**Soft six-axis vibration isolator (Stewart platform hexapod)**

**Who and why**
- Our test laboratory's own workshop will build it, two a year.
- It stands between a bench and a quiet instrument, or under a machine that shakes. It must keep vibration from crossing in all six directions.

**Load and isolation**
- Payload: 30 kg, centred.
- It carries this load with the power off.
- Power off, at most one fifth of the bench's vertical vibration reaches the payload at any frequency from 60 to 200 Hz.
- Active correction in all six axes. Vertical force on the payload: at least 18 N continuous and 55 N for 2 s.
- At least 0.6 mm of free travel each way from the loaded rest position, in any straight direction.
- It survives the 30 kg being dropped on it from 10 mm.

**Interfaces**
- Test plates above and below: three 1/4-20 UNC screws each, 120° apart on a 673 mm circle. One pattern may be turned against the other.
- Existing control cabinet: six linear amplifiers, ±18 V and 3 A, falling back to 1 A after 2 s; six sensor supplies, 24 V and 4 mA.
- All leads leave from the base. Power and sensor looms must not fit each other's connection.

**Size and mass**
- Within 750 × 800 mm in plan and 330 mm high, looms aside.
- At most 10 kg without payload and looms.

**Environment and service**
- Indoors, dry, about 20 °C.
- It can be set up free of internal strain on the plates.
- One leg can be changed without taking the frames apart.

# The design

**What the loads ask of each leg**

Six legs share 30 kg. Isolation to one fifth at 60 Hz needs a bounce frequency f with (60/f)² − 1 ≥ 5, so f ≤ 24.5 Hz. The springs must be soft, yet they may not sag through their own travel. The drop brings 30 × 9.81 × 0.01 = 2.9 J, about 0.5 J a leg, which needs a soft stop.

**Leg angle: six edges of a cube**

The plates' screws lie at a radius of 336.5 mm. I turn the upper triangle by 60° and let each pair of leg axes meet on a screw's axis, so the payload's weight goes straight down through the corners.

With the legs on the edges of a cube, the edge is 336.5/0.8165 = 412 mm and the legs rise at 35.3°. Neighbours stand at right angles, and the stiffness is the same in X, Y and Z: twice that of one leg. The height is 238 + 2 × 26.4 = 291 mm.

Legs at 45° on the same circle would rise 336 mm and make it 389 mm high, over the limit. Legs at 25° would fit, but each would carry 294/(6 × 0.423) = 116 N instead of 85 N, and the mount would be softer vertically than sideways.

**Springs carry, coils correct**

A screw drive or piezo stack is stiff, so with the power off it would pass vibration. A voice coil alone is soft, but at 6 N/A it would need 14 A to hold 85 N. So each leg has springs for the weight, with a voice coil beside them for the correction.

I aim at 240 N/mm a leg. The vertical rate is 2 × 240 = 480 N/mm, and 30 kg alone would bounce at √(480,000/30)/2π = 20 Hz. About an eighth would get through at 60 Hz, and less with the top frame's own mass.

The top frame and leg housings add some 5.6 kg, so each leg carries 101 N and sags 0.42 mm. At 120 N/mm it would sag 0.84 mm and leave only 0.26 mm of a 1.1 mm stroke.

**Guiding the coil without friction**

A bushing with 1 N of friction passes every smaller force as if it were solid. Two slotted diaphragms, 44 mm apart with the motor between them, are both spring and guide. Each is 1.5 mm of 301 spring strip with three winding slots, at an estimated 120 N/mm. I estimate 190 MPa under load and 510 MPa at the stops, against an endurance of 540 MPa after electropolishing. Both are to be tested.

Rubber rings 4 mm thick stop the armature after 1.1 mm each way. All other parts stay clear with the rubber squeezed by a further 1.1 mm.

**The motor inside a 56 mm can**

The coil has 224 turns of 0.355 mm wire, 22 m in all, so 6 N/A asks for a mean field of 6/22 = 0.27 T. Two neodymium rings, a steel pole and a steel cup supply it, with 0.5 mm of air on each side of the coil. The winding is 11 mm long and the pole 6 mm, so the pole stays inside the winding over the whole stroke. The coil sits 0.4 mm low, and the payload's sag centres it.

- Vertical force at 1 A: 6 × 6 × 0.577 = 20.8 N. At 3 A: 62 N.
- Correction range: 6/240 = 0.025 mm, or 0.075 mm at peak. The coil cancels vibration and holds no position.
- Heat: 3.9 Ω gives 3.9 W at 1 A. I expect 86 °C in the winding; a 115 °C fuse guards it. The peak takes about 15 V when hot, within 18 V.

The former is phenolic, since a metal one would be a shorted turn. A brass sleeve leaves 0.25 mm round the armature's spacer, so it touches before the steel can reach the coil.

**Pivots without play**

Ball joints with 0.01 mm of play would use up much of a 0.025 mm correction. Each leg end has a flexure instead: one piece of hardened 420 stainless with two crossed blades 1 mm thick. The pivots are 333 mm apart, so 1.9 mm of sideways motion bends them by 0.33°. The 0.4 mm slits close at 0.4/8 rad = 2.9° and limit the bending. Silicone plugs in the windows add damping.

**The leg's own sideways resonance**

I expect the leg to swing sideways near 120 Hz. The force sensor and coil work along the leg and cannot reach that motion. By estimate, 0.7 of the bench's motion would get through there, which fails the target. A 66 g brass mass on two viscoelastic washers in the tube's foot swings against it at √(28,000/0.066)/2π = 104 Hz, and should bring that down to 0.1.

**Frames**

Each frame is three 25.4 mm square 6061 tubes with 2.4 mm walls, welded to milled corner blocks. Solid bars would add about 3 kg and break the mass limit. The blocks stand 0.5 mm proud of the beams on both sides and are skimmed after welding, so that plates and nodes bear on level pads. The round nodes are bolted and dowelled on, each with two seats at right angles.

**Processes for two a year**

Twelve legs a year justify no tooling. Round parts are turned, with flats or holes milled and drilled; frame blocks are milled, beams and the socket bracket sawn. Diaphragms, rubber rings and damping plugs are cut from sheet by laser, and the cable saddles are printed. Sensors, magnets, connectors, screws and dowels are bought. The can's parts locate on Ø53 spigots, two 50 mm dowels align them, and six M3 × 55 screws clamp both diaphragm rims at once.

**Leads**

Sensor and coil are at the base end, so the top frame carries no wire. Short flying leads curl round the coil's skirt to a socket in the can's ring. Outside, the leads hang in slack loops, then run to an M12 power socket and an M18 coaxial socket; those of four legs pass through saddles on two base beams. The two differ in size, so the looms cannot be swapped.

**Assembly and leg change**

The two dowels enter the can 30 mm before it is home, long before the coil enters the cup. Complete legs are screwed to the nodes, and the top frame is lowered on to three posts. Each adjuster has an M8 × 1.25 and an M8 × 0.75 thread, so a turn changes the leg by 0.5 mm while neither end turns. Each leg is set free of load and locked before the posts come out.

To change a leg, the payload comes off and the posts go back in. The upper fitting runs 6 mm down off its flexure, the adjuster goes 7.5 mm into the tube, and the sensor unscrews from its stud.

**Check against the brief**

- 30 kg with power off: carried by the diaphragms alone; their stress is to be tested.
- One fifth from 60 to 200 Hz: to be tested. Calculated 0.13 at 60 Hz, estimated 0.1 at 120 Hz; the rest of the band, and tilting and twisting, have yet to be worked out.
- Correction in all six axes: to be tested; each leg has its own coil and force sensor.
- 18 N and 55 N: calculated 20.8 and 62 N; the force constant is to be tested.
- 0.6 mm of free travel: 1.1 − 0.42 = 0.68 mm in the worst direction, if the spring rate is confirmed and shims make up for the rubber's thickness, which can vary by more than the spare 0.08 mm.
- 10 mm drop: to be tested. I expect 1.3 kN a leg; the sensor bears 2.7 kN of push, and the diaphragms, at an estimated 1050 MPa even after a 20 mm drop, spring back from 1300.
- Plates: met, 2 × 336.4 = 673 mm. Cabinet: met, about 15 of 18 V at 3 A; sensors 24 V, 4 mA. Looms: met, M12 against M18.
- Size: met, about 645 × 704 × 291 mm against 750 × 800 × 330 mm; the cans and the leads round them set the width.
- Mass: estimated 8 to 8.5 kg against 10 kg; to be weighed.
- Strain-free setting: not shown. Piezoelectric sensors can't read a steady load, so the jig needs a gauge for it.
- Leg change: met once the posts are drawn, 7.5 mm of room against 5 mm of stud.
- Indoors, dry, 20 °C: the damper washers are to be tested with warm coils.

**What stays open**

- There is no lock between the frames. The posts must stand in whenever the payload is set down or removed, or the mount is carried. They aren't in the model yet: they must be drawn, or a lock added.
- The springs have almost no damping along the leg, since a damper would pass high frequencies. With the amplifiers off, 0.025 mm of bench motion at resonance drives the legs 0.1 mm into the rubber, at an estimated 390 N. The diaphragms then see about 510 × 1.2/1.1 = 556 MPa, above their endurance, so the mount must not run on like that. Before release the diaphragms must be reshaped for less stress.

design.py (build123d, millimetres) builds the pieces and their assembly, and ends with product, the parts list, where each made piece names the folder of its shop programs. Its other words: bodies: what moves as one, the first standing still; joins: how the copies of a body hold; joints: a tree, each at 0 in the pose drawn; stops: copies that meet at the end of a range; loops: pins that close a linkage; springs: their two ends; cables: drawn only; order: each copy with the way it comes from, and how far; show: about six seconds of the product at work; carries: the load of its use; yearly: how many are made in a year; spec: the ratings, loads, sizes and flows of such a product; drives: what moves each axis; tools: tool points with their payload. Part 1 of 2:

FILE: design.py
"""Soft six-axis vibration isolator: a cubic Stewart platform with six voice-coil struts on flexures."""
import math

from build123d import *


# ---- Layout: the struts lie on six edges of a cube that stands on a corner
CUBE = 412  # apex to apex along a strut
SIDE = CUBE * math.sqrt(2)
APEX_R = CUBE * math.sqrt(2 / 3)
RISE = CUBE / math.sqrt(3)
SLOPE = math.degrees(math.asin(RISE / CUBE))
CORNER_ANGLES = (-90, 30, 150)
BEAM_SPLAY, STRUT_SPLAY = 30, 60  # from a corner's bisector, in plan
STROKE = 1.1  # each way, free of the rubber stops
PIVOT_SWING, PIVOT_TWIST = 1, 0.3  # degrees each way, in one flexure
EDGE = 0.4  # chamfer on turned edges
PITCH = {3: 0.5, 5: 0.8, 6: 1, 8: 1.25}
TAP_DRILL = {3: 2.5, 5: 4.2, 8: 6.8}
CLEAR = {3: 3.4, 5: 5.5, 8: 9}

# ---- Frames
BEAM, BEAM_CORNER = 25.4, 0.5
BEAM_WALL = 2.4
PAD_H = 0.5  # the blocks stand proud of the beams on both sides, and are skimmed level after welding
BLOCK_H = BEAM + 2 * PAD_H
HEIGHT = RISE + 2 * BLOCK_H
NODE_D, NODE_IN = 57, 13  # nose and node, and their centre inside the apex
STUB = 49  # apex to the beam's end
BEAM_L = SIDE - 2 * STUB
NOSE_BLEND, CROTCH_R = 6, 4
TONGUE, TONGUE_L, TONGUE_LEAD, TONGUE_RELIEF = BEAM - 2 * BEAM_WALL - 0.4, 12, 0.8, 3.2
VENT_D = 3
MOUNT_D, MOUNT_PITCH, MOUNT_DRILL, MOUNT_DEPTH = 6.35, 1.27, 5.1, 12  # 1/4-20 UNC, for the test plates
NODE_BOLT, NODE_BOLT_L, NODE_BOLT_DEPTH = 8, 25, 14
DOWEL_D, DOWEL_L, DOWEL_Y, DOWEL_IN = 4, 12, 19, 7
DOWEL_SLIP, DOWEL_SLIP_DEPTH = 4.2, 6

# ---- Node
NODE_H, NODE_CHAMFER, NODE_FLAT = 20, 6, 14
NODE_BORE_D, NODE_BORE_DEPTH = 17, 6
SEAT = 26  # apex to the seat
SEAT_SLOT_W, SEAT_SLOT_DEPTH = 10.2, 1.2  # takes the flexure's boss
SEAT_SCREW_L, SEAT_SCREW_AT, SEAT_SCREW_BORE = 16, 14.5, 10
STEM_THREAD = 5  # at both ends of flexure and sensor

# ---- Cross-blade flexure: one piece, two blades at right angles that cross at its middle. Milled and sawn, not wire-eroded
# It takes 33 N m/rad and 400 MPa a degree in bending, and 385 MPa a N m in twist: a thread's 2.5 N m leaves the hardened blades straight.
FLEX_D, FLEX_L, FLEX_BOSS_D, FLEX_BOSS_H = 16, 29, 10, 1
FLEX_FLATS, FLEX_FLATS_L, FLEX_THREAD_L = 14, 7.5, 8  # room for an ordinary spanner at each end
BLADE_T, WINDOW_W, WINDOW_TOP, WINDOW_BOTTOM = 1, 2.2, 6.3, -2.6  # a window on each side of a blade, from the flexure's middle
WINDOW_X, SLIT_Z = (BLADE_T + WINDOW_W) / 2, WINDOW_TOP - WINDOW_W / 2
SLIT_W = 0.4  # closes at 2.9 degrees, before a blade takes a set
# A solid plug of damping rubber is pressed into each end of each window. Nothing is poured, so the slits stay open; the eight add under 1 N m/rad.
FILLER_W, FILLER_T, FILLER_AT = 2.5, 4, 3.2  # squeezed by 12%; from the axis to its inner face

# ---- Force sensor and plugs
SENSOR_AF, SENSOR_H, SENSOR_HEX_H, SENSOR_CAP_D = 16, 16, 9, 15
SENSOR_THREAD_L, STUD_L = 7, 10
JACK_D, JACK_Z, JACK_END = 4.8, 6, 15  # 10-32 coaxial socket
COAX_PLUG_D, COAX_PLUG_L, COAX_PLUG_GRIP = 6.4, 15, 4
SOCKET_THREAD, SOCKET_PITCH, SOCKET_L, SOCKET_FLANGE_D, SOCKET_FLANGE_H, SOCKET_BORE, SOCKET_DEPTH = 5, 0.5, 7.5, 7, 1, 3.2, 4
SOCKET_SPOT_D, SOCKET_SPOT_DEPTH = 8, 0.8
COIL_PLUG_D, COIL_PLUG_H, COIL_PLUG_BOOT = 5.5, 3.6, 6
HEADER_L, HEADER_W, HEADER_H, HEADER_WALL, HEADER_DEPTH, HEADER_R, HEADER_ANGLE = 5, 4.2, 3.4, 0.5, 3, 16.6, 240  # the coil's own socket
HEADER_PLUG_L, PLUG_GRIP = 2.5, 0.02  # a plug's nose is so much fuller than its socket
FUSE_W, FUSE_T, FUSE_R, FUSE_ANGLE = 5.8, 2.3, 15.5, 300

# ---- Can
CAN_D, CAN_BORE = 56, 41
SPIGOT_D, SPIGOT_H, SPIGOT_PLAY, SEAM = 53, 2, 0.05, 0.2
RIM_SCREW, RIM_SCREW_L, RIM_SCREWS, RIM_PCD, RIM_START, RIM_BORE = 3, 55, 6, 47, 30, 6
RIM_THREAD_L = 7
PIN_D, PIN_SLIP, PIN_ANGLES = 3, 3.1, (120, 240)  # two dowels on the screws' circle clock the whole stack, and guide the can over the coil
RING_PIN_L, PIN_DEPTH = 50, 3.5
CAP_NOSE_D = 20
CAP_LIP, CAP_WELL_D, CAP_ROOM = 2.4, 25, 2.6
CAN_LIP_D, CAN_ROOM, CONE_WEB = 37, 2, 1.5
STOP_HOLE_D = 14  # in cap and cone, with 1 of air round the armature

# ---- Diaphragms: two guide each armature, one on each side of the motor and 44 apart, 120 N/mm each. Three slots wind outward and end in hooks at the clamps,
# which spread the stress along the arms: 190 MPa under the payload, 510 where the stops touch. Electropolished, the strip endures 540 MPa reversed.
DIAPHRAGM_D, DIAPHRAGM_T, DIAPHRAGM_PIN_HOLE = 52.85, 1.5, 3.05
SLOTS, SLOT_W, SLOT_START, SLOT_ANGLE, SLOT_HEADING = 3, 1.2, 4.2, 18, -2
SLOT_ARCS = ((2.8, 134), (27, 22), (6.4, 111), (172, 5), (8.6, 93), (48.5, 12), (2.4, -110))  # radius and turn

# ---- Stops: a ring of 80 Shore A rubber at each end of the armature, 850 N/mm at first and stiffer as it gives. Every part stays clear with the rubber squeezed by 1.1.
# With the amplifiers cut, 0.025 of input at resonance goes 0.1 into it, at 390 N a strut. The 30 kg let fall 5, 10 or 20 gives 0.9, 1.3 or 1.9 kN a strut:
# at worst 70% of what the sensor bears, 770 MPa in the flexures and 1050 in the diaphragms; both spring back from 1300.
PAD_D, PAD_HOLE, PAD_T = 21, 12.2, 4

# ---- Armature
ROD_D = 12
ROD_FLATS, ROD_FLATS_L = 10, 4.5
ROD_FLANGE_H, ROD_SEAT_D, ROD_TIP_L, ROD_THREAD_L, ROD_RELIEF = 2.2, 6, 6.5, 7.3, 1.5
HUB_D, LAND_H, COLLAR_FLANGE_H, SPACER_D = 10, 1.3, 2.4, 9.5  # the lands clamp a diaphragm's hub, and keep the flanges off its arms
SLIP = 0.04  # play of a turned pilot in its bore
HUB_BOSS_H, HUB_DISC_T, HUB_RIM_D, HUB_RIM_T, HUB_H, HUB_POCKET_D = 2.6, 2, 38, 1.2, 7.4, 24
FORMER_ID, FORMER_OD, FORMER_VENTS, FORMER_VENT_D, FORMER_VENT_Z, FORMER_VENT_START = 26.4, 28.4, 6, 2.5, 6.5, 30
CHEEK_T, WIRE_HOLE, WIRE_R, WIRE_ANGLES = 1, 1, 15.6, (265, 335)  # the winding's ends pass the lower cheek
WINDING_OD, WINDING_L, SAG = 34.6, 11, 0.4  # SAG: what the payload shortens a strut by
GLUE = 0.1  # play of a bonded seat
WASHER_D, WASHER_HOLE, WASHER_T, NUT_AF, NUT_H = 12, 6.4, 1.6, 10, 5.2  # ISO 7089 and ISO 4032, M6

# ---- Magnet circuit, with 0.5 of air on each side of the coil. The armature passes through its brass sleeve with 0.25 of air,
# so that the sleeve meets the inner spacer before cup or pole can touch the coil.
MAGNET_OD, MAGNET_ID, MAGNET_T, MAGNET_EDGE, MAGNETS = 25, 12, 5, 0.3, 2
POLE_D, POLE_H = 25.4, 6
CUP_D, CUP_BORE, CUP_FLOOR, CUP_L = 40, 35.6, 5, 23
SLEEVE_D, SLEEVE_BORE, SLEEVE_EDGE, SLEEVE_FLANGE_D, SLEEVE_FLANGE_H = 11.8, 10, 0.3, 15, 1
SLEEVE_L = POLE_H + MAGNETS * MAGNET_T + CUP_FLOOR

# ---- Tuned damper, in the foot of the tube. Sensor and coil can't reach the strut's sideways mode at 120 Hz, so 66 g of brass swing against it
# on two viscoelastic washers (28 N/mm together, loss factor 0.65). There 0.1 of the base's motion reaches the payload, and 0.7 without it.
DAMPER_D, DAMPER_L, DAMPER_NECK_D, DAMPER_NECK_L, DAMPER_PIN_D, DAMPER_PIN_L = 11, 80, 5, 1.5, 4, 2.5
DAMPER_HEAD_L = 0.8  # each washer is buttoned over a head as wide as the neck, which keeps it on its pin
DAMPER_WASHER_D, DAMPER_WASHER_HOLE, DAMPER_WASHER_T = 13.8, 3.8, 2  # squeezed by 10% between pin and bore
DAMPER_BORE, DAMPER_BORE_L = 13, DAMPER_L + 2 * (DAMPER_NECK_L + DAMPER_WASHER_T)
DAMPER_POCKET_D, DAMPER_POCKET_DEPTH = 11, 18  # from the cone's top: its rim seats the lower washer, and its floor stops the mass in a knock

# ---- Tube and upper fitting
TUBE_FOOT_D, TUBE_TOP_D = 22, 15.5
TUBE_BORE, TUBE_SEAT_D, TUBE_SPIGOT_L, TUBE_SEAT_L = 12, 18, 15, 15.2
HEX_AF, PLUG_HEAD_H, LOCK_NUT_H, THIN_NUT_H = 13, 5.5, 6.8, 4  # ISO 4032 and ISO 4035, M8
PLUG_SPIGOT_L = 12
FITTING_D, FITTING_BODY_L = 12.7, 17
FITTING_FLATS, FITTING_FLATS_L, FITTING_TAP_L, FITTING_BORE_L, FITTING_TIP_L = 11, 7.5, 13, 14.2, 6
# The adjuster has a coarse thread in the tube and a fine one in the fitting: a turn lengthens the strut by 0.5, and neither end turns.
ADJUSTER_D, FINE, RELIEF_W = 8, 0.75, 2  # pitches
ADJUSTER_COARSE_L, ADJUSTER_FINE_L, ADJUSTER_IN, ADJUSTER_FLATS, ADJUSTER_FLATS_L = 27, 17, 7, 6, 6.5

# ---- Stations along a strut, from the base apex
Z_FLEX = SEAT - FLEX_BOSS_H
Z_PIVOT = Z_FLEX + FLEX_L / 2
Z_SENSOR = Z_FLEX + FLEX_L
Z_ROD = Z_SENSOR + SENSOR_H
Z_CAP, Z_CAP_RIM, Z_RING, Z_RING_TOP, Z_CONE, Z_TAPER, Z_TUBE, Z_TUBE_TOP = 74.5, 79, 89, 101, 123, 136, 167, 311
Z_RIM_SCREW, Z_POLE, Z_UPPER_DIAPHRAGM = 82, 104.5, 129.5
Z_LOWER_PAD = Z_CAP + CAP_LIP + STROKE
Z_FLANGE = Z_LOWER_PAD + PAD_T
Z_HUB = Z_RING - SPIGOT_H
Z_LOWER_DIAPHRAGM = Z_HUB - DIAPHRAGM_T
Z_DIAPHRAGMS = (Z_LOWER_DIAPHRAGM, Z_UPPER_DIAPHRAGM)
Z_SOCKET = (Z_RING + Z_RING_TOP) / 2
Z_CAN, Z_CAN_SEAT = Z_RING_TOP + SEAM, Z_RING_TOP + SPIGOT_H
Z_FORMER = Z_HUB + HUB_BOSS_H + HUB_RIM_T
Z_SPACER = Z_HUB + HUB_BOSS_H + HUB_DISC_T
Z_MAGNET = Z_POLE + POLE_H
Z_CUP_TOP = Z_POLE + SLEEVE_L
Z_WINDING = Z_POLE + (POLE_H - WINDING_L) / 2 - SAG
Z_CHEEK = Z_WINDING - CHEEK_T
Z_COLLAR = Z_UPPER_DIAPHRAGM + DIAPHRAGM_T
Z_RING_PIN = (Z_LOWER_DIAPHRAGM + Z_COLLAR - RING_PIN_L) / 2
Z_UPPER_PAD = Z_COLLAR + LAND_H + COLLAR_FLANGE_H
Z_WASHER = Z_UPPER_PAD + PAD_T - WASHER_T
Z_CONE_FLOOR = Z_UPPER_PAD + PAD_T + STROKE
Z_WELL = Z_TUBE - DAMPER_POCKET_DEPTH - CONE_WEB
Z_UPPER_WASHER = Z_TUBE - TUBE_SPIGOT_L + DAMPER_BORE_L - DAMPER_WASHER_T
Z_DAMPER = Z_UPPER_WASHER - DAMPER_NECK_L - DAMPER_L / 2
Z_LOWER_WASHER = 2 * Z_DAMPER - Z_UPPER_WASHER - DAMPER_WASHER_T
Z_FITTING = CUBE - Z_SENSOR - FITTING_BODY_L
Z_ADJUSTER = Z_FITTING + ADJUSTER_IN - ADJUSTER_FINE_L
SOCKET_X = CAN_D / 2 - SOCKET_SPOT_DEPTH

# ---- Leads
SADDLE_L, SADDLE_W, SADDLE_H, SADDLE_LANE, SADDLE_SCREW, SADDLE_SCREW_L, SADDLE_SPAN = 23, 18, 5, 7, 3, 8, 10
SADDLE_FIRST, SADDLE_STEP, SADDLES = -140, 120, 3
SADDLE_XS = [SADDLE_FIRST + k * SADDLE_STEP for k in range(SADDLES)]
BRACKET_X = SADDLE_FIRST + SADDLES * SADDLE_STEP
CABLE_HOLES = [x + side * SADDLE_SPAN / 2 for x in (*SADDLE_XS, BRACKET_X) for side in (-1, 1)]
COAX_D, PAIR_D, FLYING_D, WIRE_D, LANE_STEP = 2, 2, 0.8, 0.5, 2.2

# ---- The base's two sockets, behind the rear beam. They differ in size and contacts, so that the looms can't be swapped.
BRACKET_FOOT, BRACKET_OUT, BRACKET_T, BRACKET_H, BRACKET_SCREWS_AT = 40, 50, 4, 23, 30  # angle 50 x 40 x 4
LOOM_THREADS, LOOM_PITCH, LOOM_OUTS = (12, 18), 1, (18, 38.5)  # coils, sensors
LOOM_CONTACTS = ((0.7, ((2.5, 9), (0.9, 3))), (2.5, ((4, 6),)))  # diameter, then radius and count of each circle
LOOM_SOCKET_L, LOOM_FLANGE_H, LOOM_NOSE_L, LOOM_BODY_L, LOOM_BOOT_L, LOOM_D, LOOM_CUP = 17, 1.5, 6, 30, 12, 6.5, 8

UP = (Align.CENTER, Align.CENTER, Align.MIN)
DOWN = (Align.CENTER, Align.CENTER, Align.MAX)


def cosd(angle):
    return math.cos(math.radians(angle))


def sind(angle):
    return math.sin(math.radians(angle))


def tand(angle):
    return math.tan(math.radians(angle))


def rims(builder, *places):
    """The round edges about Z at each (diameter, z)."""
    return [e for e in builder.edges().filter_by(GeomType.CIRCLE) for d, z in places
            if abs(2 * e.radius - d) < 1e-3 and (e.arc_center - Vector(0, 0, z)).length < 1e-3]


def root_d(d, pitch):
    """The diameter of a thread's relief."""
    return d - 1.4 * pitch


def drill_depth(depth, pitch):
    """How deep a blind thread is drilled."""
    return depth + 3 * pitch


def seat_plane(hand):
    """A strut's axes in its corner, whose X runs inward: Z along the strut, X outward and away from the frame."""
    return Plane((0, 0, 0), x_dir=(-cosd(SLOPE), 0, sind(SLOPE)),
                 z_dir=(cosd(SLOPE) * cosd(STRUT_SPLAY), -hand * cosd(SLOPE) * sind(STRUT_SPLAY), sind(SLOPE)))


def stub_point(along, out):
    """A point of the corner block in plan: along its +Y beam, and outward from that beam's middle."""
    return (along * cosd(BEAM_SPLAY) - out * sind(BEAM_SPLAY), along * sind(BEAM_SPLAY) + out * cosd(BEAM_SPLAY))


def corner_outline():
    """Nose and stubs in plan."""
    with BuildSketch() as outline:
        with Locations((NODE_IN, 0)):
            Circle(NODE_D / 2)
            Rectangle(NODE_D, BEAM, align=(Align.MIN, Align.CENTER), mode=Mode.SUBTRACT)
        for side in (1, -1):
            Rectangle(STUB, BEAM, rotation=side * BEAM_SPLAY, align=(Align.MIN, Align.CENTER))
        fillet([v for v in outline.vertices() if abs(v.Y) < 1e-6 and v.X > NODE_IN], CROTCH_R)
        fillet([v for v in outline.vertices() if abs(v.Y) > BEAM and v.X < NODE_IN + NODE_D / 4], NOSE_BLEND)
    return outline.sketch


def tongue_outline():
    """Both tongues in plan. Their outer sides run along the bisector, so that the last corner closes the triangle."""
    half, tip = TONGUE / 2, STUB + TONGUE_L
    with BuildSketch() as outline:
        Polygon(stub_point(STUB, -half), stub_point(tip - TONGUE_LEAD, -half), stub_point(tip, TONGUE_LEAD - half),
                stub_point(tip, half - TONGUE_L * tand(BEAM_SPLAY)), stub_point(STUB, half), align=None)
        with Locations(*(stub_point(STUB + TONGUE_RELIEF, out) for out in (half, -half))):  # room for the cutter
            Circle(TONGUE_RELIEF, mode=Mode.SUBTRACT)
        mirror(about=Plane.XZ)
    return outline.sketch


def make_corner_block():
    with BuildPart() as block:
        extrude(corner_outline(), -BLOCK_H)
        with BuildSketch(Plane.XY.offset(-BLOCK_H / 2)):
            add(tongue_outline())
        extrude(amount=TONGUE / 2, both=True)
        tips = [e for e in block.edges().filter_by(Plane.XY) if all(abs(v.X * cosd(BEAM_SPLAY) + abs(v.Y) * sind(BEAM_SPLAY) - STUB - TONGUE_L) < 1e-6 for v in e.vertices())]
        chamfer(tips, TONGUE_LEAD)
        with Locations((NODE_IN, 0, 0)):
            Hole(NODE_BOLT / 2, NODE_BOLT_DEPTH)
            Hole(TAP_DRILL[NODE_BOLT] / 2, drill_depth(NODE_BOLT_DEPTH, PITCH[NODE_BOLT]))
        with Locations((0, DOWEL_Y, 0), (0, -DOWEL_Y, 0)):
            Hole(DOWEL_D / 2, DOWEL_IN)
        with Locations((0, 0, -BLOCK_H)):
            Hole(MOUNT_D / 2, MOUNT_DEPTH)
            Hole(MOUNT_DRILL / 2, drill_depth(MOUNT_DEPTH, MOUNT_PITCH))
    return block.part


def square_tube(hole_d, places):
    """A frame beam along X, with holes in its +Z wall, which also vent it for welding."""
    with BuildPart() as beam:
        with BuildSketch(Plane.YZ):
            RectangleRounded(BEAM, BEAM, BEAM_CORNER)
            Rectangle(BEAM - 2 * BEAM_WALL, BEAM - 2 * BEAM_WALL, mode=Mode.SUBTRACT)
        extrude(amount=BEAM_L / 2, both=True)
        with Locations(*((x, 0, BEAM / 2) for x in places)):
            Hole(hole_d / 2, BEAM / 2)
    return beam.part


def make_beam():
    return square_tube(VENT_D, [0])


def make_cable_beam():
    return square_tube(SADDLE_SCREW, CABLE_HOLES)


def make_node():
    with BuildPart() as node:
        with Locations((NODE_IN, 0, 0)):
            Cylinder(NODE_D / 2, NODE_H, align=UP)
        chamfer(node.edges().filter_by(GeomType.CIRCLE).sort_by(Axis.Z)[-1], NODE_CHAMFER)
        with Locations((NODE_IN, 0, NODE_H)):
            CounterBoreHole(CLEAR[NODE_BOLT] / 2, NODE_BORE_D / 2, NODE_BORE_DEPTH)
        split(bisect_by=Plane.YZ.offset(NODE_IN + NODE_FLAT), keep=Keep.BOTTOM)
        for seat in (seat_plane(1), seat_plane(-1)):
            split(bisect_by=seat.offset(SEAT), keep=Keep.BOTTOM)
            with BuildSketch(seat.offset(SEAT)):  # open along the ridge, so that the node slides on over two struts
                SlotCenterPoint((-NODE_D / 2, 0), (0, 0), SEAT_SLOT_W)
            extrude(amount=-SEAT_SLOT_DEPTH, mode=Mode.SUBTRACT)
            with Locations(seat.offset(SEAT_SCREW_AT)):
                Cylinder(CLEAR[STEM_THREAD] / 2, SEAT, align=UP, mode=Mode.SUBTRACT)
                Cylinder(SEAT_SCREW_BORE / 2, SEAT, align=DOWN, mode=Mode.SUBTRACT)
        with Locations((0, DOWEL_Y, 0), (0, -DOWEL_Y, 0)):
            Hole(DOWEL_SLIP / 2, DOWEL_SLIP_DEPTH)
    return node.part


BLADE_PLANES = (Plane.XZ, Plane.YZ * Rot(0, 0, 180))  # the second blade is the first one upside down, a quarter turn on


def blade_windows():
    """The two windows that leave a blade between them."""
    with BuildSketch() as windows:
        with Locations(*((side * WINDOW_X, (WINDOW_TOP + WINDOW_BOTTOM) / 2) for side in (1, -1))):
            SlotOverall(WINDOW_TOP - WINDOW_BOTTOM, WINDOW_W, rotation=90)
    return windows.sketch


def make_flexure():
    half = FLEX_L / 2
    with BuildPart() as flexure:
        Cylinder(FLEX_BOSS_D / 2, FLEX_L)
        with Locations((0, 0, half)):
            Cylinder(FLEX_D / 2, FLEX_L - FLEX_BOSS_H, align=DOWN)
        chamfer(rims(flexure, (FLEX_D, half), (FLEX_D, FLEX_BOSS_H - half), (FLEX_BOSS_D, -half)), EDGE)
        Hole(TAP_DRILL[STEM_THREAD] / 2)
        with Locations((0, 0, half), (0, 0, -half)):
            Hole(STEM_THREAD / 2, FLEX_THREAD_L)
        with Locations(*((side * (FLEX_FLATS + FLEX_D) / 2, 0, z) for side in (1, -1) for z in (FLEX_BOSS_H - half, half - FLEX_FLATS_L))):
            Box(FLEX_D, FLEX_D, FLEX_FLATS_L, align=UP, mode=Mode.SUBTRACT)
        windows = blade_windows()
        for plane in BLADE_PLANES:
            with BuildSketch(plane):
                add(windows)
                with Locations(*((side * (WINDOW_X + FLEX_D / 2), SLIT_Z) for side in (1, -1))):
                    Rectangle(FLEX_D, SLIT_W)
            extrude(amount=FLEX_D, both=True, mode=Mode.SUBTRACT)
    return flexure.part


def make_damping_filler():
    with BuildPart() as filler:
        with BuildSketch():
            SlotOverall(WINDOW_TOP - WINDOW_BOTTOM, FILLER_W, rotation=90)
        extrude(amount=FILLER_T)
    return filler.part


def make_rod():
    flange, shoulder, seat_end = Z_FLANGE - Z_ROD, Z_LOWER_DIAPHRAGM - Z_ROD, Z_WASHER - Z_ROD
    top, tip_pitch, top_pitch = seat_end + ROD_THREAD_L, PITCH[STEM_THREAD], PITCH[ROD_SEAT_D]
    with BuildPart() as rod:
        Cylinder(ROD_D / 2, flange, align=UP)
        with Locations((0, 0, flange)):
            Cylinder(PAD_D / 2, ROD_FLANGE_H, align=UP)
        Cylinder(HUB_D / 2, shoulder, align=UP)
        Cylinder((ROD_SEAT_D - SLIP) / 2, seat_end - ROD_RELIEF, align=UP)
        Cylinder(root_d(ROD_SEAT_D, top_pitch) / 2, seat_end, align=UP)
        with Locations((0, 0, seat_end)):
            Cylinder(ROD_SEAT_D / 2, ROD_THREAD_L, align=UP)
        Cylinder(root_d(STEM_THREAD, tip_pitch) / 2, ROD_RELIEF, align=DOWN)
        with Locations((0, 0, -ROD_RELIEF)):
            Cylinder(STEM_THREAD / 2, ROD_TIP_L - ROD_RELIEF, align=DOWN)
        chamfer(rims(rod, (ROD_SEAT_D, top), (STEM_THREAD, -ROD_TIP_L)), 1.5 * EDGE)
        chamfer(rims(rod, (ROD_D, 0), (PAD_D, flange + ROD_FLANGE_H), (HUB_D, shoulder)), EDGE)
        with Locations(*((side * (ROD_FLATS + ROD_D) / 2, 0, 0) for side in (1, -1))):
            Box(ROD_D, ROD_D, ROD_FLATS_L, align=UP, mode=Mode.SUBTRACT)
    return rod.part


def make_stop_pad():
    with BuildPart() as pad:
        with BuildSketch():
            Circle(PAD_D / 2)
            Circle(PAD_HOLE / 2, mode=Mode.SUBTRACT)
        extrude(amount=PAD_T)
    return pad.part


def make_stop_collar():
    length = Z_WASHER - Z_COLLAR
    with BuildPart() as collar:
        Cylinder(HUB_D / 2, LAND_H, align=UP)
        with Locations((0, 0, LAND_H)):
            Cylinder(PAD_D / 2, COLLAR_FLANGE_H, align=UP)
            Cylinder(ROD_D / 2, length - LAND_H, align=UP)  # the pad's pilot
        Hole(ROD_SEAT_D / 2)
        chamfer(rims(collar, (HUB_D, 0), (ROD_SEAT_D, 0), (PAD_D, LAND_H), (ROD_D, length), (ROD_SEAT_D, length)), EDGE)
    return collar.part


def make_inner_spacer():
    length = Z_UPPER_DIAPHRAGM - Z_SPACER
    with BuildPart() as spacer:
        Cylinder(SPACER_D / 2, length, align=UP)
        Hole(ROD_SEAT_D / 2)
        chamfer(rims(spacer, (ROD_SEAT_D, 0), (ROD_SEAT_D, length)), EDGE)
        chamfer(rims(spacer, (SPACER_D, 0), (SPACER_D, length)), SLEEVE_EDGE)
    return spacer.part


def on_rim(*angles):
    """Points on the circle of the rim screws."""
    return [(RIM_PCD / 2 * cosd(a), RIM_PCD / 2 * sind(a)) for a in angles]


def spiral_slot():
    """A run of arcs that winds outward from +X."""
    point, heading = Vector(SLOT_START, 0), Vector(cosd(SLOT_HEADING), sind(SLOT_HEADING))
    with BuildLine() as spiral:
        for radius, turn in SLOT_ARCS:
            arc = JernArc(point, heading, radius, turn)
            point, heading = arc @ 1, arc % 1
    with BuildSketch() as slot:
        SlotArc(spiral.wire(), SLOT_W)
    return slot.sketch


def diaphragm_blank():
    """All that the laser cuts."""
    slot = spiral_slot()
    with BuildSketch() as blank:
        Circle(DIAPHRAGM_D / 2)
        with PolarLocations(RIM_PCD / 2, RIM_SCREWS, RIM_START):
            Circle(CLEAR[RIM_SCREW] / 2, mode=Mode.SUBTRACT)
        with PolarLocations(0, SLOTS, SLOT_ANGLE):
            add(slot, mode=Mode.SUBTRACT)
    return blank.sketch


def make_diaphragm():
    blank = diaphragm_blank()
    with BuildPart() as diaphragm:
        extrude(blank, DIAPHRAGM_T)
        Hole(ROD_SEAT_D / 2)
        with Locations(*on_rim(*PIN_ANGLES)):
            Hole(DIAPHRAGM_PIN_HOLE / 2)
    return diaphragm.part


def make_end_cap():
    rim, clamp, top = Z_CAP_RIM - Z_CAP, Z_LOWER_DIAPHRAGM - Z_CAP, Z_RING - SEAM - Z_CAP
    with BuildPart() as cap:
        with BuildSketch(Plane.XZ):
            Polygon((0, 0), (CAP_NOSE_D / 2, 0), (CAN_D / 2, rim), (CAN_D / 2, top), (0, top), align=None)
        revolve(axis=Axis.Z)
        for d, floor in ((SPIGOT_D, clamp), (CAN_BORE, clamp - CAP_ROOM), (CAP_WELL_D, CAP_LIP), (STOP_HOLE_D, 0)):
            with Locations((0, 0, floor)):
                Cylinder(d / 2, top, align=UP, mode=Mode.SUBTRACT)
        chamfer(rims(cap, (CAN_D, top), (SPIGOT_D, top), (CAN_BORE, clamp), (STOP_HOLE_D, CAP_LIP)), EDGE)
        with Locations((0, 0, Z_RIM_SCREW - Z_CAP)), PolarLocations(RIM_PCD / 2, RIM_SCREWS, RIM_START):
            Cylinder(CLEAR[RIM_SCREW] / 2, top, align=UP, mode=Mode.SUBTRACT)
            Cylinder(RIM_BORE / 2, top, align=DOWN, mode=Mode.SUBTRACT)
        with Locations((0, 0, clamp)), Locations(*on_rim(*PIN_ANGLES)):
            Hole(PIN_SLIP / 2, PIN_DEPTH)
    return cap.part


def make_outer_spacer():
    half, spigot = (Z_RING_TOP - Z_RING) / 2, SPIGOT_D - SPIGOT_PLAY
    top = half + SPIGOT_H
    with BuildPart() as spacer:
        Cylinder(CAN_D / 2, 2 * half)
        Cylinder(spigot / 2, 2 * top)
        Hole(CAN_BORE / 2)
        chamfer(rims(spacer, *[(d, way * z) for way in (1, -1) for d, z in ((CAN_D, half), (spigot, top), (CAN_BORE, top))]), EDGE)
        with PolarLocations(RIM_PCD / 2, RIM_SCREWS, RIM_START):
            Hole(CLEAR[RIM_SCREW] / 2)
        with Locations(*on_rim(*PIN_ANGLES)):
            Hole(PIN_D / 2)
        with Locations(Plane.YZ.offset(CAN_D / 2)):
            CounterBoreHole(SOCKET_THREAD / 2, SOCKET_SPOT_D / 2, SOCKET_SPOT_DEPTH, CAN_D / 2)
    return spacer.part


def make_can():
    seat, lip, seam, top = (z - Z_CAN for z in (Z_CAN_SEAT, Z_CUP_TOP, Z_CONE - SEAM, Z_UPPER_DIAPHRAGM))
    spigot = SPIGOT_D - SPIGOT_PLAY
    with BuildPart() as can:
        Cylinder(CAN_D / 2, seam, align=UP)
        Cylinder(spigot / 2, top, align=UP)
        Hole(CAN_LIP_D / 2)
        Hole(SPIGOT_D / 2, seat)
        Hole(CUP_D / 2, lip)
        with Locations((0, 0, top)):
            Hole(CAN_BORE / 2, CAN_ROOM)
        chamfer(rims(can, (CAN_D, 0), (CAN_D, seam), (SPIGOT_D, 0), (spigot, top), (CUP_D, seat), (CAN_BORE, top)), EDGE)
        with PolarLocations(RIM_PCD / 2, RIM_SCREWS, RIM_START):
            Hole(CLEAR[RIM_SCREW] / 2)
        with Locations(*on_rim(*PIN_ANGLES)):
            Hole(PIN_SLIP / 2)
        with Locations((0, 0, seat)), Locations(*on_rim(*PIN_ANGLES)):  # the dowels' lead-in
            Cone(PIN_SLIP / 2 + EDGE, PIN_SLIP / 2, EDGE, align=UP, mode=Mode.SUBTRACT)
    return can.part


def make_cone():
    clamp, floor, well, top = (z - Z_CONE for z in (Z_COLLAR, Z_CONE_FLOOR, Z_WELL, Z_TUBE))
    with BuildPart() as cone:
        with BuildSketch(Plane.XZ):
            Polygon((0, 0), (CAN_D / 2, 0), (CAN_D / 2, Z_TAPER - Z_CONE), (TUBE_FOOT_D / 2, top), (0, top), align=None)
        revolve(axis=Axis.Z)
        for d, depth in ((SPIGOT_D, clamp), (CAN_BORE, floor), (STOP_HOLE_D, well)):
            Hole(d / 2, depth)
        with Locations((0, 0, top)):
            CounterBoreHole(DAMPER_POCKET_D / 2, TUBE_SEAT_D / 2, TUBE_SEAT_L, DAMPER_POCKET_DEPTH)
        chamfer(rims(cone, (CAN_D, 0), (SPIGOT_D, 0), (CAN_BORE, clamp), (STOP_HOLE_D, floor), (TUBE_SEAT_D, top)), EDGE)
        with Locations((0, 0, clamp)), PolarLocations(RIM_PCD / 2, RIM_SCREWS, RIM_START):
            Hole(RIM_SCREW / 2, RIM_THREAD_L)
            Hole(TAP_DRILL[RIM_SCREW] / 2, drill_depth(RIM_THREAD_L, PITCH[RIM_SCREW]))
        with Locations((0, 0, clamp)), Locations(*on_rim(*PIN_ANGLES)):
            Hole(PIN_SLIP / 2, PIN_DEPTH)
    return cone.part


def make_coil_hub():
    seat = FORMER_ID - GLUE
    with BuildPart() as hub:
        Cylinder(HUB_D / 2, HUB_BOSS_H, align=UP)
        with Locations((0, 0, HUB_BOSS_H)):
            Cylinder(HUB_RIM_D / 2, HUB_RIM_T, align=UP)
            Cylinder(seat / 2, HUB_H - HUB_BOSS_H, align=UP)
        with Locations((0, 0, HUB_H)):
            CounterBoreHole(ROD_SEAT_D / 2, HUB_POCKET_D / 2, HUB_H - HUB_BOSS_H - HUB_DISC_T)
        chamfer(rims(hub, (HUB_D, 0), (ROD_SEAT_D, 0), (seat, HUB_H)), EDGE)
    return hub.part


def make_coil_former():
    cheek, top = Z_CHEEK - Z_FORMER, Z_WINDING + WINDING_L - Z_FORMER
    with BuildPart() as former:
        Cylinder(FORMER_OD / 2, top, align=UP)
        with Locations((0, 0, cheek), (0, 0, top)):
            Cylinder(WINDING_OD / 2, CHEEK_T, align=UP)
        Hole(FORMER_ID / 2)
        with Locations((0, 0, FORMER_VENT_Z)), PolarLocations(FORMER_OD / 2, FORMER_VENTS, FORMER_VENT_START):
            Cylinder(FORMER_VENT_D / 2, FORMER_OD / 4, rotation=(0, 90, 0), mode=Mode.SUBTRACT)
        with Locations(*((WIRE_R * cosd(a), WIRE_R * sind(a), cheek) for a in WIRE_ANGLES)):
            Hole(WIRE_HOLE / 2, 2 * CHEEK_T)
    return former.part


def make_winding():
    with BuildPart() as winding:
        Cylinder(WINDING_OD / 2, WINDING_L, align=UP)
        Hole(FORMER_OD / 2)
    return winding.part


def make_magnet_cup():
    outside = CUP_D - SLIP
    with BuildPart() as cup:
        Cylinder(outside / 2, CUP_L, align=UP)
        Hole(CUP_BORE / 2, CUP_L - CUP_FLOOR)
        Hole(SLEEVE_D / 2)
        chamfer(rims(cup, (outside, 0), (CUP_BORE, 0), (outside, CUP_L), (SLEEVE_D, CUP_L)), EDGE)
    return cup.part


def make_pole():
    with BuildPart() as pole:
        Cylinder(POLE_D / 2, POLE_H, align=UP)
        Hole(SLEEVE_D / 2)
        chamfer(pole.edges().filter_by(GeomType.CIRCLE), EDGE)
    return pole.part


def make_centring_sleeve():
    body = SLEEVE_D - SLIP
    with BuildPart() as sleeve:
        Cylinder(body / 2, SLEEVE_L, align=DOWN)
        Cylinder(SLEEVE_FLANGE_D / 2, SLEEVE_FLANGE_H, align=UP)
        Hole(SLEEVE_BORE / 2)
        chamfer(rims(sleeve, (body, -SLEEVE_L), (SLEEVE_BORE, -SLEEVE_L), (SLEEVE_BORE, SLEEVE_FLANGE_H)), SLEEVE_EDGE)
    return sleeve.part


def make_ring_magnet():
    with BuildPart() as magnet:
        Cylinder(MAGNET_OD / 2, MAGNET_T, align=UP)
        Hole(MAGNET_ID / 2)
        fillet(magnet.edges().filter_by(GeomType.CIRCLE), MAGNET_EDGE)
    return magnet.part


def make_tube():
    spigot = TUBE_SEAT_D - GLUE
    with BuildPart() as tube:
        Cone(TUBE_FOOT_D / 2, TUBE_TOP_D / 2, Z_TUBE_TOP - Z_TUBE, align=UP)
        Cylinder(spigot / 2, TUBE_SPIGOT_L, align=DOWN)
        Hole(TUBE_BORE / 2)
        with Locations((0, 0, -TUBE_SPIGOT_L)):
            Hole(DAMPER_BORE / 2, DAMPER_BORE_L)
        chamfer(rims(tube, (spigot, -TUBE_SPIGOT_L)), 2 * EDGE)
        chamfer(rims(tube, (DAMPER_BORE, -TUBE_SPIGOT_L)), EDGE)
    return tube.part


def make_damper_mass():
    neck = DAMPER_L / 2 + DAMPER_NECK_L
    tip = neck + DAMPER_PIN_L + DAMPER_HEAD_L
    with BuildPart() as mass:
        Cylinder(DAMPER_D / 2, DAMPER_L)
        Cylinder(DAMPER_NECK_D / 2, 2 * neck)
        Cylinder(DAMPER_PIN_D / 2, 2 * tip)
        with Locations(*((0, 0, way * (tip - DAMPER_HEAD_L / 2)) for way in (1, -1))):
            Cylinder(DAMPER_NECK_D / 2, DAMPER_HEAD_L)
        chamfer(rims(mass, *[(d, way * z) for way in (1, -1) for d, z in ((DAMPER_D, DAMPER_L / 2), (DAMPER_NECK_D, tip))]), EDGE)
    return mass.part


def make_damper_washer():
    with BuildPart() as washer:
        with BuildSketch():
            Circle(DAMPER_WASHER_D / 2)
            Circle(DAMPER_WASHER_HOLE / 2, mode=Mode.SUBTRACT)
        extrude(amount=DAMPER_WASHER_T)
    return washer.part


def make_tube_plug():
    spigot = TUBE_BORE - GLUE
    with BuildPart() as plug:
        with BuildSketch():
            RegularPolygon(HEX_AF / 2, 6, major_radius=False)
        extrude(amount=PLUG_HEAD_H)
        Cylinder(spigot / 2, PLUG_SPIGOT_L, align=DOWN)
        Hole(ADJUSTER_D / 2)
        chamfer(rims(plug, (spigot, -PLUG_SPIGOT_L)), EDGE)
    return plug.part


def make_adjuster():
    bottom = -RELIEF_W - ADJUSTER_COARSE_L
    with BuildPart() as adjuster:
        Cylinder(ADJUSTER_D / 2, ADJUSTER_FINE_L, align=UP)
        Cylinder(root_d(ADJUSTER_D, PITCH[ADJUSTER_D]) / 2, RELIEF_W, align=DOWN)
        with Locations((0, 0, -RELIEF_W)):
            Cylinder(ADJUSTER_D / 2, ADJUSTER_COARSE_L, align=DOWN)
        chamfer(rims(adjuster, (ADJUSTER_D, ADJUSTER_FINE_L), (ADJUSTER_D, bottom)), 2 * EDGE)
        with Locations(*((side * (ADJUSTER_FLATS + ADJUSTER_D) / 2, 0, 0) for side in (1, -1))):
            Box(ADJUSTER_D, ADJUSTER_D, ADJUSTER_FLATS_L, align=DOWN, mode=Mode.SUBTRACT)
    return adjuster.part


def make_upper_fitting():
    tip = FITTING_BODY_L + FITTING_TIP_L
    with BuildPart() as fitting:
        Cylinder(FITTING_D / 2, FITTING_BODY_L, align=UP)
        Cylinder(root_d(STEM_THREAD, PITCH[STEM_THREAD]) / 2, tip, align=UP)
        with Locations((0, 0, tip)):
            Cylinder(STEM_THREAD / 2, FITTING_TIP_L - ROD_RELIEF, align=DOWN)
        Hole(ADJUSTER_D / 2, FITTING_TAP_L)
        Hole((ADJUSTER_D - FINE) / 2, FITTING_BORE_L)
        chamfer(rims(fitting, (FITTING_D, 0), (FITTING_D, FITTING_BODY_L)), EDGE)
        chamfer(rims(fitting, (STEM_THREAD, tip)), 1.5 * EDGE)
        with Locations(*((side * (FITTING_FLATS + FITTING_D) / 2, 0, 0) for side in (1, -1))):
            Box(FITTING_D, FITTING_D, FITTING_FLATS_L, align=UP, mode=Mode.SUBTRACT)
    return fitting.part


def make_cable_saddle():
    with BuildPart() as saddle:
        with BuildSketch():
            RectangleRounded(SADDLE_W, SADDLE_L, 2)
            with GridLocations(SADDLE_SPAN, 0, 2, 1):
                Circle(CLEAR[SADDLE_SCREW] / 2, mode=Mode.SUBTRACT)
        extrude(amount=SADDLE_H)
        with Locations((0, SADDLE_LANE, 0), (0, -SADDLE_LANE, 0)):  # coil leads in one channel, sensor leads in the other, unsqueezed
            Box(SADDLE_W, 2 * LANE_STEP + 0.2, COAX_D, align=UP, mode=Mode.SUBTRACT)
    return saddle.part


def make_socket_bracket():
    with BuildPart() as bracket:
        with BuildSketch():
            Rectangle(BRACKET_FOOT, BRACKET_T, align=Align.MIN)
            Rectangle(BRACKET_T, BRACKET_OUT, align=Align.MIN)
        extrude(amount=BRACKET_H / 2, both=True)
        with Locations(Plane.XZ), Locations((BRACKET_SCREWS_AT, 0)), GridLocations(SADDLE_SPAN, 0, 2, 1):
            Hole(CLEAR[SADDLE_SCREW] / 2)
        for d, out in zip(LOOM_THREADS, LOOM_OUTS):
            with Locations(Plane.YZ * Pos(out, 0)):
                Hole(d / 2)
    return bracket.part


# ---- Bought pieces
def make_force_sensor():
    with BuildPart() as sensor:
        with BuildSketch():
            RegularPolygon(SENSOR_AF / 2, 6, major_radius=False, rotation=30)
        extrude(amount=SENSOR_HEX_H)
        Cylinder(SENSOR_CAP_D / 2 - 1, SENSOR_H, align=UP)
        with Locations((0, 0, SENSOR_H)):
            Cylinder(SENSOR_CAP_D / 2, SENSOR_H - SENSOR_HEX_H - 1, align=DOWN)
        with Locations(Plane((0, 0, JACK_Z), z_dir=(-1, 0, 0))):
            Cylinder(JACK_D / 2, JACK_END, align=UP)
        with Locations((0, 0, 0), (0, 0, SENSOR_H)):
            Hole(STEM_THREAD / 2, SENSOR_THREAD_L)
    return sensor.part


def make_coax_plug():
    with BuildPart() as plug:
        Cylinder(COAX_PLUG_D / 2, COAX_PLUG_L / 2, align=UP)
        with Locations((0, 0, COAX_PLUG_L / 2)):
            Cone(JACK_D / 2, COAX_D * 0.8, COAX_PLUG_L / 2, align=UP)
        Hole(JACK_D / 2, COAX_PLUG_GRIP)
        chamfer(rims(plug, (COAX_PLUG_D, 0), (COAX_PLUG_D, COAX_PLUG_L / 2)), EDGE)
    return plug.part


def make_coil_socket():
    with BuildPart() as socket:
        Cylinder(SOCKET_FLANGE_D / 2, SOCKET_FLANGE_H, align=UP)
        Cylinder(SOCKET_THREAD / 2, SOCKET_L, align=DOWN)
        with BuildSketch(Plane.XY.offset(SOCKET_FLANGE_H)):
            Circle(SOCKET_BORE / 2)
            split(bisect_by=Plane.XZ.offset(0.4 * SOCKET_BORE), keep=Keep.BOTTOM)  # the key
        extrude(amount=-SOCKET_DEPTH, mode=Mode.SUBTRACT)
    return socket.part


def make_coil_plug():
    with BuildPart() as plug:
        Cylinder(COIL_PLUG_D / 2, COIL_PLUG_H, align=UP)
        with Locations(Plane.YZ * Pos(0, COIL_PLUG_H / 2)):
            Cylinder(0.8 * PAIR_D, COIL_PLUG_BOOT, align=UP)
        with BuildSketch():
            Circle((SOCKET_BORE + PLUG_GRIP) / 2)
            split(bisect_by=Plane.XZ.offset(0.4 * SOCKET_BORE), keep=Keep.BOTTOM)
        extrude(amount=EDGE - SOCKET_DEPTH)
    return plug.part


def header_mouth(grip=0):
    """The coil header's mouth, across X; one corner is cut off as its key."""
    with BuildSketch(Plane.YZ) as mouth:
        Rectangle(HEADER_W - 2 * HEADER_WALL + grip, HEADER_H - 2 * HEADER_WALL + grip)
        chamfer(mouth.vertices().group_by(Axis.Y)[-1].sort_by(Axis.X)[0], 0.8)
    return mouth.sketch


def make_coil_header():
    mouth = header_mouth()
    with BuildPart() as header:
        Box(HEADER_L, HEADER_W, HEADER_H, align=(Align.MIN, Align.CENTER, Align.CENTER))
        extrude(mouth, HEADER_DEPTH, mode=Mode.SUBTRACT)
    return header.part


def make_header_plug():
    mouth = header_mouth(PLUG_GRIP)
    with BuildPart() as plug:
        Box(HEADER_PLUG_L, HEADER_W - HEADER_WALL, HEADER_H - HEADER_WALL, align=(Align.MAX, Align.CENTER, Align.CENTER))
        extrude(mouth, HEADER_DEPTH - EDGE)
    return plug.part


def make_thermal_fuse():
    with BuildPart() as fuse:
        Box(FUSE_T, FUSE_W, FUSE_W, align=DOWN)
        fillet(fuse.edges().filter_by(Axis.Z), 0.5)
    return fuse.part


def loom_nose(d):
    """The keyed outline with which a loom's plug enters its socket."""
    with BuildSketch() as nose:
        Circle(d / 2 - 2)
        with Locations((d / 2 - 2, 0)):
            Rectangle(1.5, 1.5)
    return nose.sketch


def loom_socket(d):
    """A panel socket of thread d, with a clamp for the leads at its back."""
    nose = loom_nose(d)
    with BuildPart() as socket:
        Cylinder(d / 2 + 1.5, LOOM_FLANGE_H, align=UP)
        Cylinder(d / 2, BRACKET_T + 2, align=DOWN)
        Cylinder(d / 2 - 1, LOOM_SOCKET_L, align=DOWN)
        extrude(Pos(0, 0, LOOM_FLANGE_H) * nose, -LOOM_NOSE_L - EDGE, mode=Mode.SUBTRACT)
        with Locations((0, 0, -LOOM_SOCKET_L)):
            Hole(LOOM_D / 2, LOOM_CUP)
    return socket.part


def loom_plug(d, contacts):
    """The push-pull plug for that socket."""
    nose, (contact_d, circles) = loom_nose(d + PLUG_GRIP), contacts
    with BuildPart() as plug:
        Cylinder(d / 2 + 0.5, LOOM_BODY_L, align=UP)
        chamfer(plug.edges().filter_by(GeomType.CIRCLE), 2 * EDGE)
        with Locations((0, 0, LOOM_BODY_L)):
            Cone(d / 2 - 0.5, LOOM_D / 2 + 1, LOOM_BOOT_L, align=UP)
        extrude(nose, -LOOM_NOSE_L)
        with Locations((0, 0, LOOM_BODY_L + LOOM_BOOT_L)):
            Hole(LOOM_D / 2, LOOM_CUP)
        Cylinder(d / 2 - 2.6, LOOM_NOSE_L, align=DOWN, mode=Mode.SUBTRACT)
        for radius, count in circles:
            with PolarLocations(radius, count):
                Cylinder(contact_d / 2, LOOM_NOSE_L - 1, align=DOWN)
    return plug.part


def make_loom_socket():
    return loom_socket(LOOM_THREADS[0])


def make_loom_plug():
    return loom_plug(LOOM_THREADS[0], LOOM_CONTACTS[0])


def make_coax_loom_socket():
    return loom_socket(LOOM_THREADS[1])


def make_coax_loom_plug():
    return loom_plug(LOOM_THREADS[1], LOOM_CONTACTS[1])


def make_screw(d, length, head_d, head_h, key, button=False):
    """ISO 4762 cap screw, or ISO 7380 button head screw."""
    with BuildPart() as screw:
        Cylinder(head_d / 2, head_h, align=UP)
        fillet(rims(screw, (head_d, head_h)), head_h * (0.8 if button else 0.1))
        Cylinder(d / 2, length, align=DOWN)
        chamfer(rims(screw, (d, -length)), 0.12 * d)
        with BuildSketch(Plane.XY.offset(head_h)):
            RegularPolygon(key / 2, 6, major_radius=False)
        extrude(amount=-0.55 * head_h, mode=Mode.SUBTRACT)
    return screw.part


def make_stud():
    with BuildPart() as stud:
        Cylinder(STEM_THREAD / 2, STUD_L, align=DOWN)
        chamfer(rims(stud, (STEM_THREAD, -STUD_L)), 0.6)
        with BuildSketch():
            RegularPolygon(1.25, 6, major_radius=False)
        extrude(amount=-3, mode=Mode.SUBTRACT)
    return stud.part


def make_nut(d, across, height):
    with BuildPart() as nut:
        Cylinder(across / 2 / cosd(30), height, align=UP)
        chamfer(nut.edges().filter_by(GeomType.CIRCLE), 0.06 * across)
        with BuildSketch():
            RegularPolygon(across / 2, 6, major_radius=False)
        extrude(amount=height, mode=Mode.INTERSECT)
        Hole(d / 2)
    return nut.part


def make_washer():
    with BuildPart() as washer:
        Cylinder(WASHER_D / 2, WASHER_T, align=UP)
        Hole(WASHER_HOLE / 2)
    return washer.part


def make_dowel(d, length):
    with BuildPart() as dowel:
        Cylinder(d / 2, length, align=UP)
        chamfer(dowel.edges().filter_by(GeomType.CIRCLE), EDGE)
    return dowel.part


# ---- Places. Corners 1 to 3 are the base's, 4 to 6 the platform's; struts 1 and 2 stand on corner 1, and so on.
TURNED_OVER = Pos(0, 0, HEIGHT) * Rot(180, 0, 0)
BASE_CORNERS = [Rot(0, 0, a) * Pos(APEX_R, 0, BLOCK_H) * Rot(0, 0, 180) for a in CORNER_ANGLES]
CORNERS = BASE_CORNERS + [TURNED_OVER * c for c in BASE_CORNERS]
HANDS = [hand for _ in BASE_CORNERS for hand in (-1, 1)]
SEATS = [c * seat_plane(hand).location for c in CORNERS for hand in (-1, 1)]
STRUTS = SEATS[:6]
FLEXURES = [s * Pos(0, 0, Z_PIVOT) for s in SEATS]
FILLERS = [plane * Rot(0, turn, 0) * Pos(side * WINDOW_X, (WINDOW_TOP + WINDOW_BOTTOM) / 2, FILLER_AT)
           for plane in BLADE_PLANES for turn in (0, 180) for side in (1, -1)]  # in a flexure
BASE_BEAMS = [Rot(0, 0, a + 60) * Pos(APEX_R / 2, 0, BLOCK_H / 2) * Rot(0, 0, 90) for a in CORNER_ANGLES]  # right, rear, left
CABLE_BEAMS = [BASE_BEAMS[1] * Rot(90, 0, 0), BASE_BEAMS[2] * Rot(-90, 0, 180)]  # holes to the rear, and inward
BEAMS = [BASE_BEAMS[0] * Rot(180, 0, 0)] + [TURNED_OVER * b for b in BASE_BEAMS]
SADDLE_PLACES = [b * Pos(x, 0, BEAM / 2) for b in CABLE_BEAMS for x in SADDLE_XS]
BRACKET_SEAT = CABLE_BEAMS[0] * Pos(BRACKET_X, 0, BEAM / 2)  # in the left beam these two holes stay open as vents
BRACKET = BRACKET_SEAT * Rot(-90, 0, 180) * Pos(-BRACKET_SCREWS_AT, 0, 0)

CABLE_SCREWS = [p * Pos(side * SADDLE_SPAN / 2, 0, h) for p, h in (*((p, SADDLE_H) for p in SADDLE_PLACES), (BRACKET_SEAT, BRACKET_T)) for side in (-1, 1)]
LOOM_SOCKETS = [BRACKET * Pos(0, out, 0) * Rot(0, -90, 0) for out in LOOM_OUTS]
RIM_PLACES = [Rot(0, 0, RIM_START + 360 * k / RIM_SCREWS) * Pos(RIM_PCD / 2, 0, Z_RIM_SCREW) * Rot(180, 0, 0) for k in range(RIM_SCREWS)]
SOCKETS = [s * Pos(SOCKET_X, 0, Z_SOCKET) * Rot(0, 90, 0) * Rot(0, 0, 90 * hand) for s, hand in zip(STRUTS, HANDS)]
HEADERS = [s * Rot(0, 0, HEADER_ANGLE) * Pos(HEADER_R, -HEADER_L / 2, Z_FORMER + HEADER_H / 2) * Rot(0, 0, 90) for s in STRUTS]
FUSES = [s * Rot(0, 0, FUSE_ANGLE) * Pos(FUSE_R, 0, Z_CHEEK) for s in STRUTS]


def on_struts(piece, *stations):
    return [s * Pos(0, 0, z) * piece for s in STRUTS for z in stations]


if __name__ == "__main__":
    corner_block, beam, cable_beam, node = make_corner_block(), make_beam(), make_cable_beam(), make_node()
    dowel, ring_pin = make_dowel(DOWEL_D, DOWEL_L), make_dowel(PIN_D, RING_PIN_L)
    flexure, filler, stud, saddle = make_flexure(), make_damping_filler(), make_stud(), make_cable_saddle()
    coax_plug, coil_socket, coil_plug = make_coax_plug(), make_coil_socket(), make_coil_plug()
    header, header_plug, fuse = make_coil_header(), make_header_plug(), make_thermal_fuse()
    node_bolt = make_screw(NODE_BOLT, NODE_BOLT_L, 14, 4.4, 5, button=True)
    seat_screw = make_screw(STEM_THREAD, SEAT_SCREW_L, 8.5, 5, 4)
    rim_screw = make_screw(RIM_SCREW, RIM_SCREW_L, 5.5, 3, 2.5)
    saddle_screw = make_screw(SADDLE_SCREW, SADDLE_SCREW_L, 5.5, 3, 2.5)
    assembly = Compound(children=[
        *[c * corner_block for c in CORNERS],  # Corner block
        *[b * beam for b in BEAMS],  # Beam
        *[b * cable_beam for b in CABLE_BEAMS],  # Cable beam
        *[c * Pos(0, y, -DOWEL_IN) * dowel for c in CORNERS for y in (DOWEL_Y, -DOWEL_Y)],  # Dowel
        *[c * node for c in CORNERS],  # Node
        *[c * Pos(NODE_IN, 0, NODE_H - NODE_BORE_DEPTH) * node_bolt for c in CORNERS],  # Node bolt
        *[s * Pos(0, 0, SEAT_SCREW_AT) * Rot(180, 0, 0) * seat_screw for s in SEATS],  # Seat screw
        *[f * flexure for f in FLEXURES],  # Flexure
        *[f * place * filler for f in FLEXURES for place in FILLERS],  # Damping filler
        *[s * Pos(0, 0, Z_SENSOR) * Rot(180, 0, 0) * Pos(0, 0, STUD_L / 2) * stud for s in STRUTS],  # Stud
        *on_struts(make_force_sensor(), Z_SENSOR),  # Force sensor
        *[s * Pos(COAX_PLUG_GRIP - JACK_END, 0, Z_SENSOR + JACK_Z) * Rot(0, -90, 0) * coax_plug for s in STRUTS],  # Sensor plug
        *on_struts(make_rod(), Z_ROD),  # Rod
        *on_struts(make_stop_pad(), Z_LOWER_PAD, Z_UPPER_PAD),  # Stop pad
        *on_struts(make_stop_collar(), Z_COLLAR),  # Stop collar
        *on_struts(make_diaphragm(), *Z_DIAPHRAGMS),  # Diaphragm
        *on_struts(make_inner_spacer(), Z_SPACER),  # Inner spacer
        *on_struts(make_coil_hub(), Z_HUB),  # Coil hub
        *on_struts(make_coil_former(), Z_FORMER),  # Coil former
        *on_struts(make_winding(), Z_WINDING),  # Winding
        *[f * fuse for f in FUSES],  # Thermal fuse
        *[h * header for h in HEADERS],  # Coil header
        *[h * header_plug for h in HEADERS],  # Header plug
        *on_struts(make_washer(), Z_WASHER),  # Hub washer
        *on_struts(make_nut(ROD_SEAT_D, NUT_AF, NUT_H), Z_WASHER + WASHER_T),  # Hub nut
        *on_struts(make_end_cap(), Z_CAP),  # End cap
        *on_struts(make_outer_spacer(), Z_SOCKET),  # Outer spacer
        *[s * Pos(x, y, Z_RING_PIN) * ring_pin for s in STRUTS for x, y in on_rim(*PIN_ANGLES)],  # Ring pin
        *[s * coil_socket for s in SOCKETS],  # Coil socket
        *[s * Pos(0, 0, SOCKET_FLANGE_H) * coil_plug for s in SOCKETS],  # Coil plug
        *on_struts(make_can(), Z_CAN),  # Can
        *on_struts(make_cone(), Z_CONE),  # Cone
        *[s * place * rim_screw for s in STRUTS for place in RIM_PLACES],  # Rim screw
        *on_struts(make_magnet_cup(), Z_CUP_TOP - CUP_L),  # Magnet cup
        *on_struts(make_ring_magnet(), Z_MAGNET, Z_MAGNET + MAGNET_T),  # Ring magnet
        *on_struts(make_centring_sleeve(), Z_CUP_TOP),  # Centring sleeve
        *on_struts(make_pole(), Z_POLE),  # Pole
        *on_struts(make_tube(), Z_TUBE),  # Tube
        *on_struts(make_damper_mass(), Z_DAMPER),  # Damper mass
        *on_struts(make_damper_washer(), Z_LOWER_WASHER, Z_UPPER_WASHER),  # Damper washer
        *on_struts(make_tube_plug(), Z_TUBE_TOP),  # Tube plug
        *on_struts(make_nut(ADJUSTER_D, HEX_AF, LOCK_NUT_H), Z_TUBE_TOP + PLUG_HEAD_H),  # Lock nut
        *on_struts(make_adjuster(), Z_ADJUSTER),  # Adjuster
        *on_struts(make_nut(ADJUSTER_D, HEX_AF, THIN_NUT_H), Z_FITTING - THIN_NUT_H),  # Thin nut
        *on_struts(make_upper_fitting(), Z_FITTING),  # Upper fitting
        *[p * saddle for p in SADDLE_PLACES],  # Cable saddle
        *[p * saddle_screw for p in CABLE_SCREWS],  # Saddle screw
        BRACKET * make_socket_bracket(),  # Socket bracket-1
        LOOM_SOCKETS[0] * make_loom_socket(),  # Loom socket-1
        LOOM_SOCKETS[0] * Pos(0, 0, LOOM_FLANGE_H) * make_loom_plug(),  # Loom plug-1
        LOOM_SOCKETS[1] * make_coax_loom_socket(),  # Coax loom socket-1
        LOOM_SOCKETS[1] * Pos(0, 0, LOOM_FLANGE_H) * make_coax_loom_plug(),  # Coax loom plug-1
    ])


def at(place, x=0, y=0, z=0):
    """A point of a place, in the product's frame."""
    return [round(v, 4) for v in (place * Pos(x, y, z)).position]


def way(place, x=0, y=0, z=0):
    """A direction of a place, in the product's frame."""
    return [round(v, 6) for v in ((place * Pos(x, y, z)).position - place.position).normalized()]


def each(n, *pieces):
    """The nth copy of each piece."""
    return [f"{piece}-{n}" for piece in pieces]


def several(n, piece, count):
    """The nth set of copies of a piece that has several in a set."""
    return [f"{piece}-{count * (n - 1) + k + 1}" for k in range(count)]


def thread(male, d, pitch, start, end):
    """A thread between two points, or two heights on Z."""
    start, end = ([0, 0, p] if isinstance(p, (int, float)) else list(p) for p in (start, end))
    return {"male": male, "d": d, "pitch": pitch, "from": start, "to": end}


def made(name, material, finish, **more):
    return {name: {"folder": name.lower().replace(" ", "_"), "material": material, "finish": finish, **more}}


ALU, FRAME_PAINT, CAN_FINISH = "aluminium 6061-T6", "#6b6d70 paint", "#9a9da1 aluminium"
NUMBERS = range(1, 7)
HEADS = [min(range(7, 13), key=lambda k: math.dist(at(SEATS[k - 1], z=SEAT), at(s, z=CUBE - SEAT))) for s in STRUTS]  # each strut's upper seat
STEM_PITCH = PITCH[STEM_THREAD]

PIECES = {
    **made("Corner block", ALU, FRAME_PAINT),
    **made("Beam", ALU, FRAME_PAINT),
    **made("Cable beam", ALU, FRAME_PAINT),
    **made("Node", ALU, "#232427 aluminium"),
    **made("Flexure", "stainless steel 420", "stainless steel",
           threads=[thread(False, STEM_THREAD, STEM_PITCH, end * FLEX_L / 2, end * (FLEX_L / 2 - FLEX_THREAD_L)) for end in (1, -1)]),
    **made("Damping filler", "silicone", "#c8c8c8 plastic"),  # sheet of a high-damping grade, 40 Shore A
    **made("Rod", "aluminium 7075-T6", "aluminium", threads=[thread(True, STEM_THREAD, STEM_PITCH, -ROD_RELIEF, -ROD_TIP_L),
                                                             thread(True, ROD_SEAT_D, PITCH[ROD_SEAT_D], Z_WASHER - Z_ROD, Z_WASHER - Z_ROD + ROD_THREAD_L)]),
    **made("Stop pad", "rubber NBR", "black rubber"),  # 80 Shore A
    **made("Stop collar", ALU, "aluminium"),
    **made("Diaphragm", "stainless spring steel 301", "stainless steel"),
    **made("Inner spacer", ALU, "aluminium"),
    **made("Coil hub", ALU, "aluminium"),
    **made("Coil former", "phenolic laminate", "#b08a55 plastic"),
    **made("End cap", ALU, CAN_FINISH),
    **made("Outer spacer", ALU, "#6b6d70 aluminium"),
    **made("Can", ALU, CAN_FINISH),
    **made("Cone", ALU, CAN_FINISH),
    **made("Magnet cup", "mild steel S235", "nickel"),
    **made("Centring sleeve", "brass C360", "brass"),
    **made("Pole", "mild steel S235", "nickel"),
    **made("Tube", ALU, "aluminium"),
    **made("Damper mass", "brass C360", "brass"),
    **made("Damper washer", "rubber", "black rubber"),  # viscoelastic polyurethane sheet of 50 Shore 00, 0.55 MPa in shear at 120 Hz
    **made("Tube plug", ALU, "aluminium", threads=[thread(False, ADJUSTER_D, PITCH[ADJUSTER_D], PLUG_HEAD_H, -PLUG_SPIGOT_L)]),
    **made("Adjuster", "stainless steel 303", "stainless steel", threads=[thread(True, ADJUSTER_D, FINE, 0, ADJUSTER_FINE_L),
                                                                          thread(True, ADJUSTER_D, PITCH[ADJUSTER_D], -RELIEF_W, -RELIEF_W - ADJUSTER_COARSE_L)]),
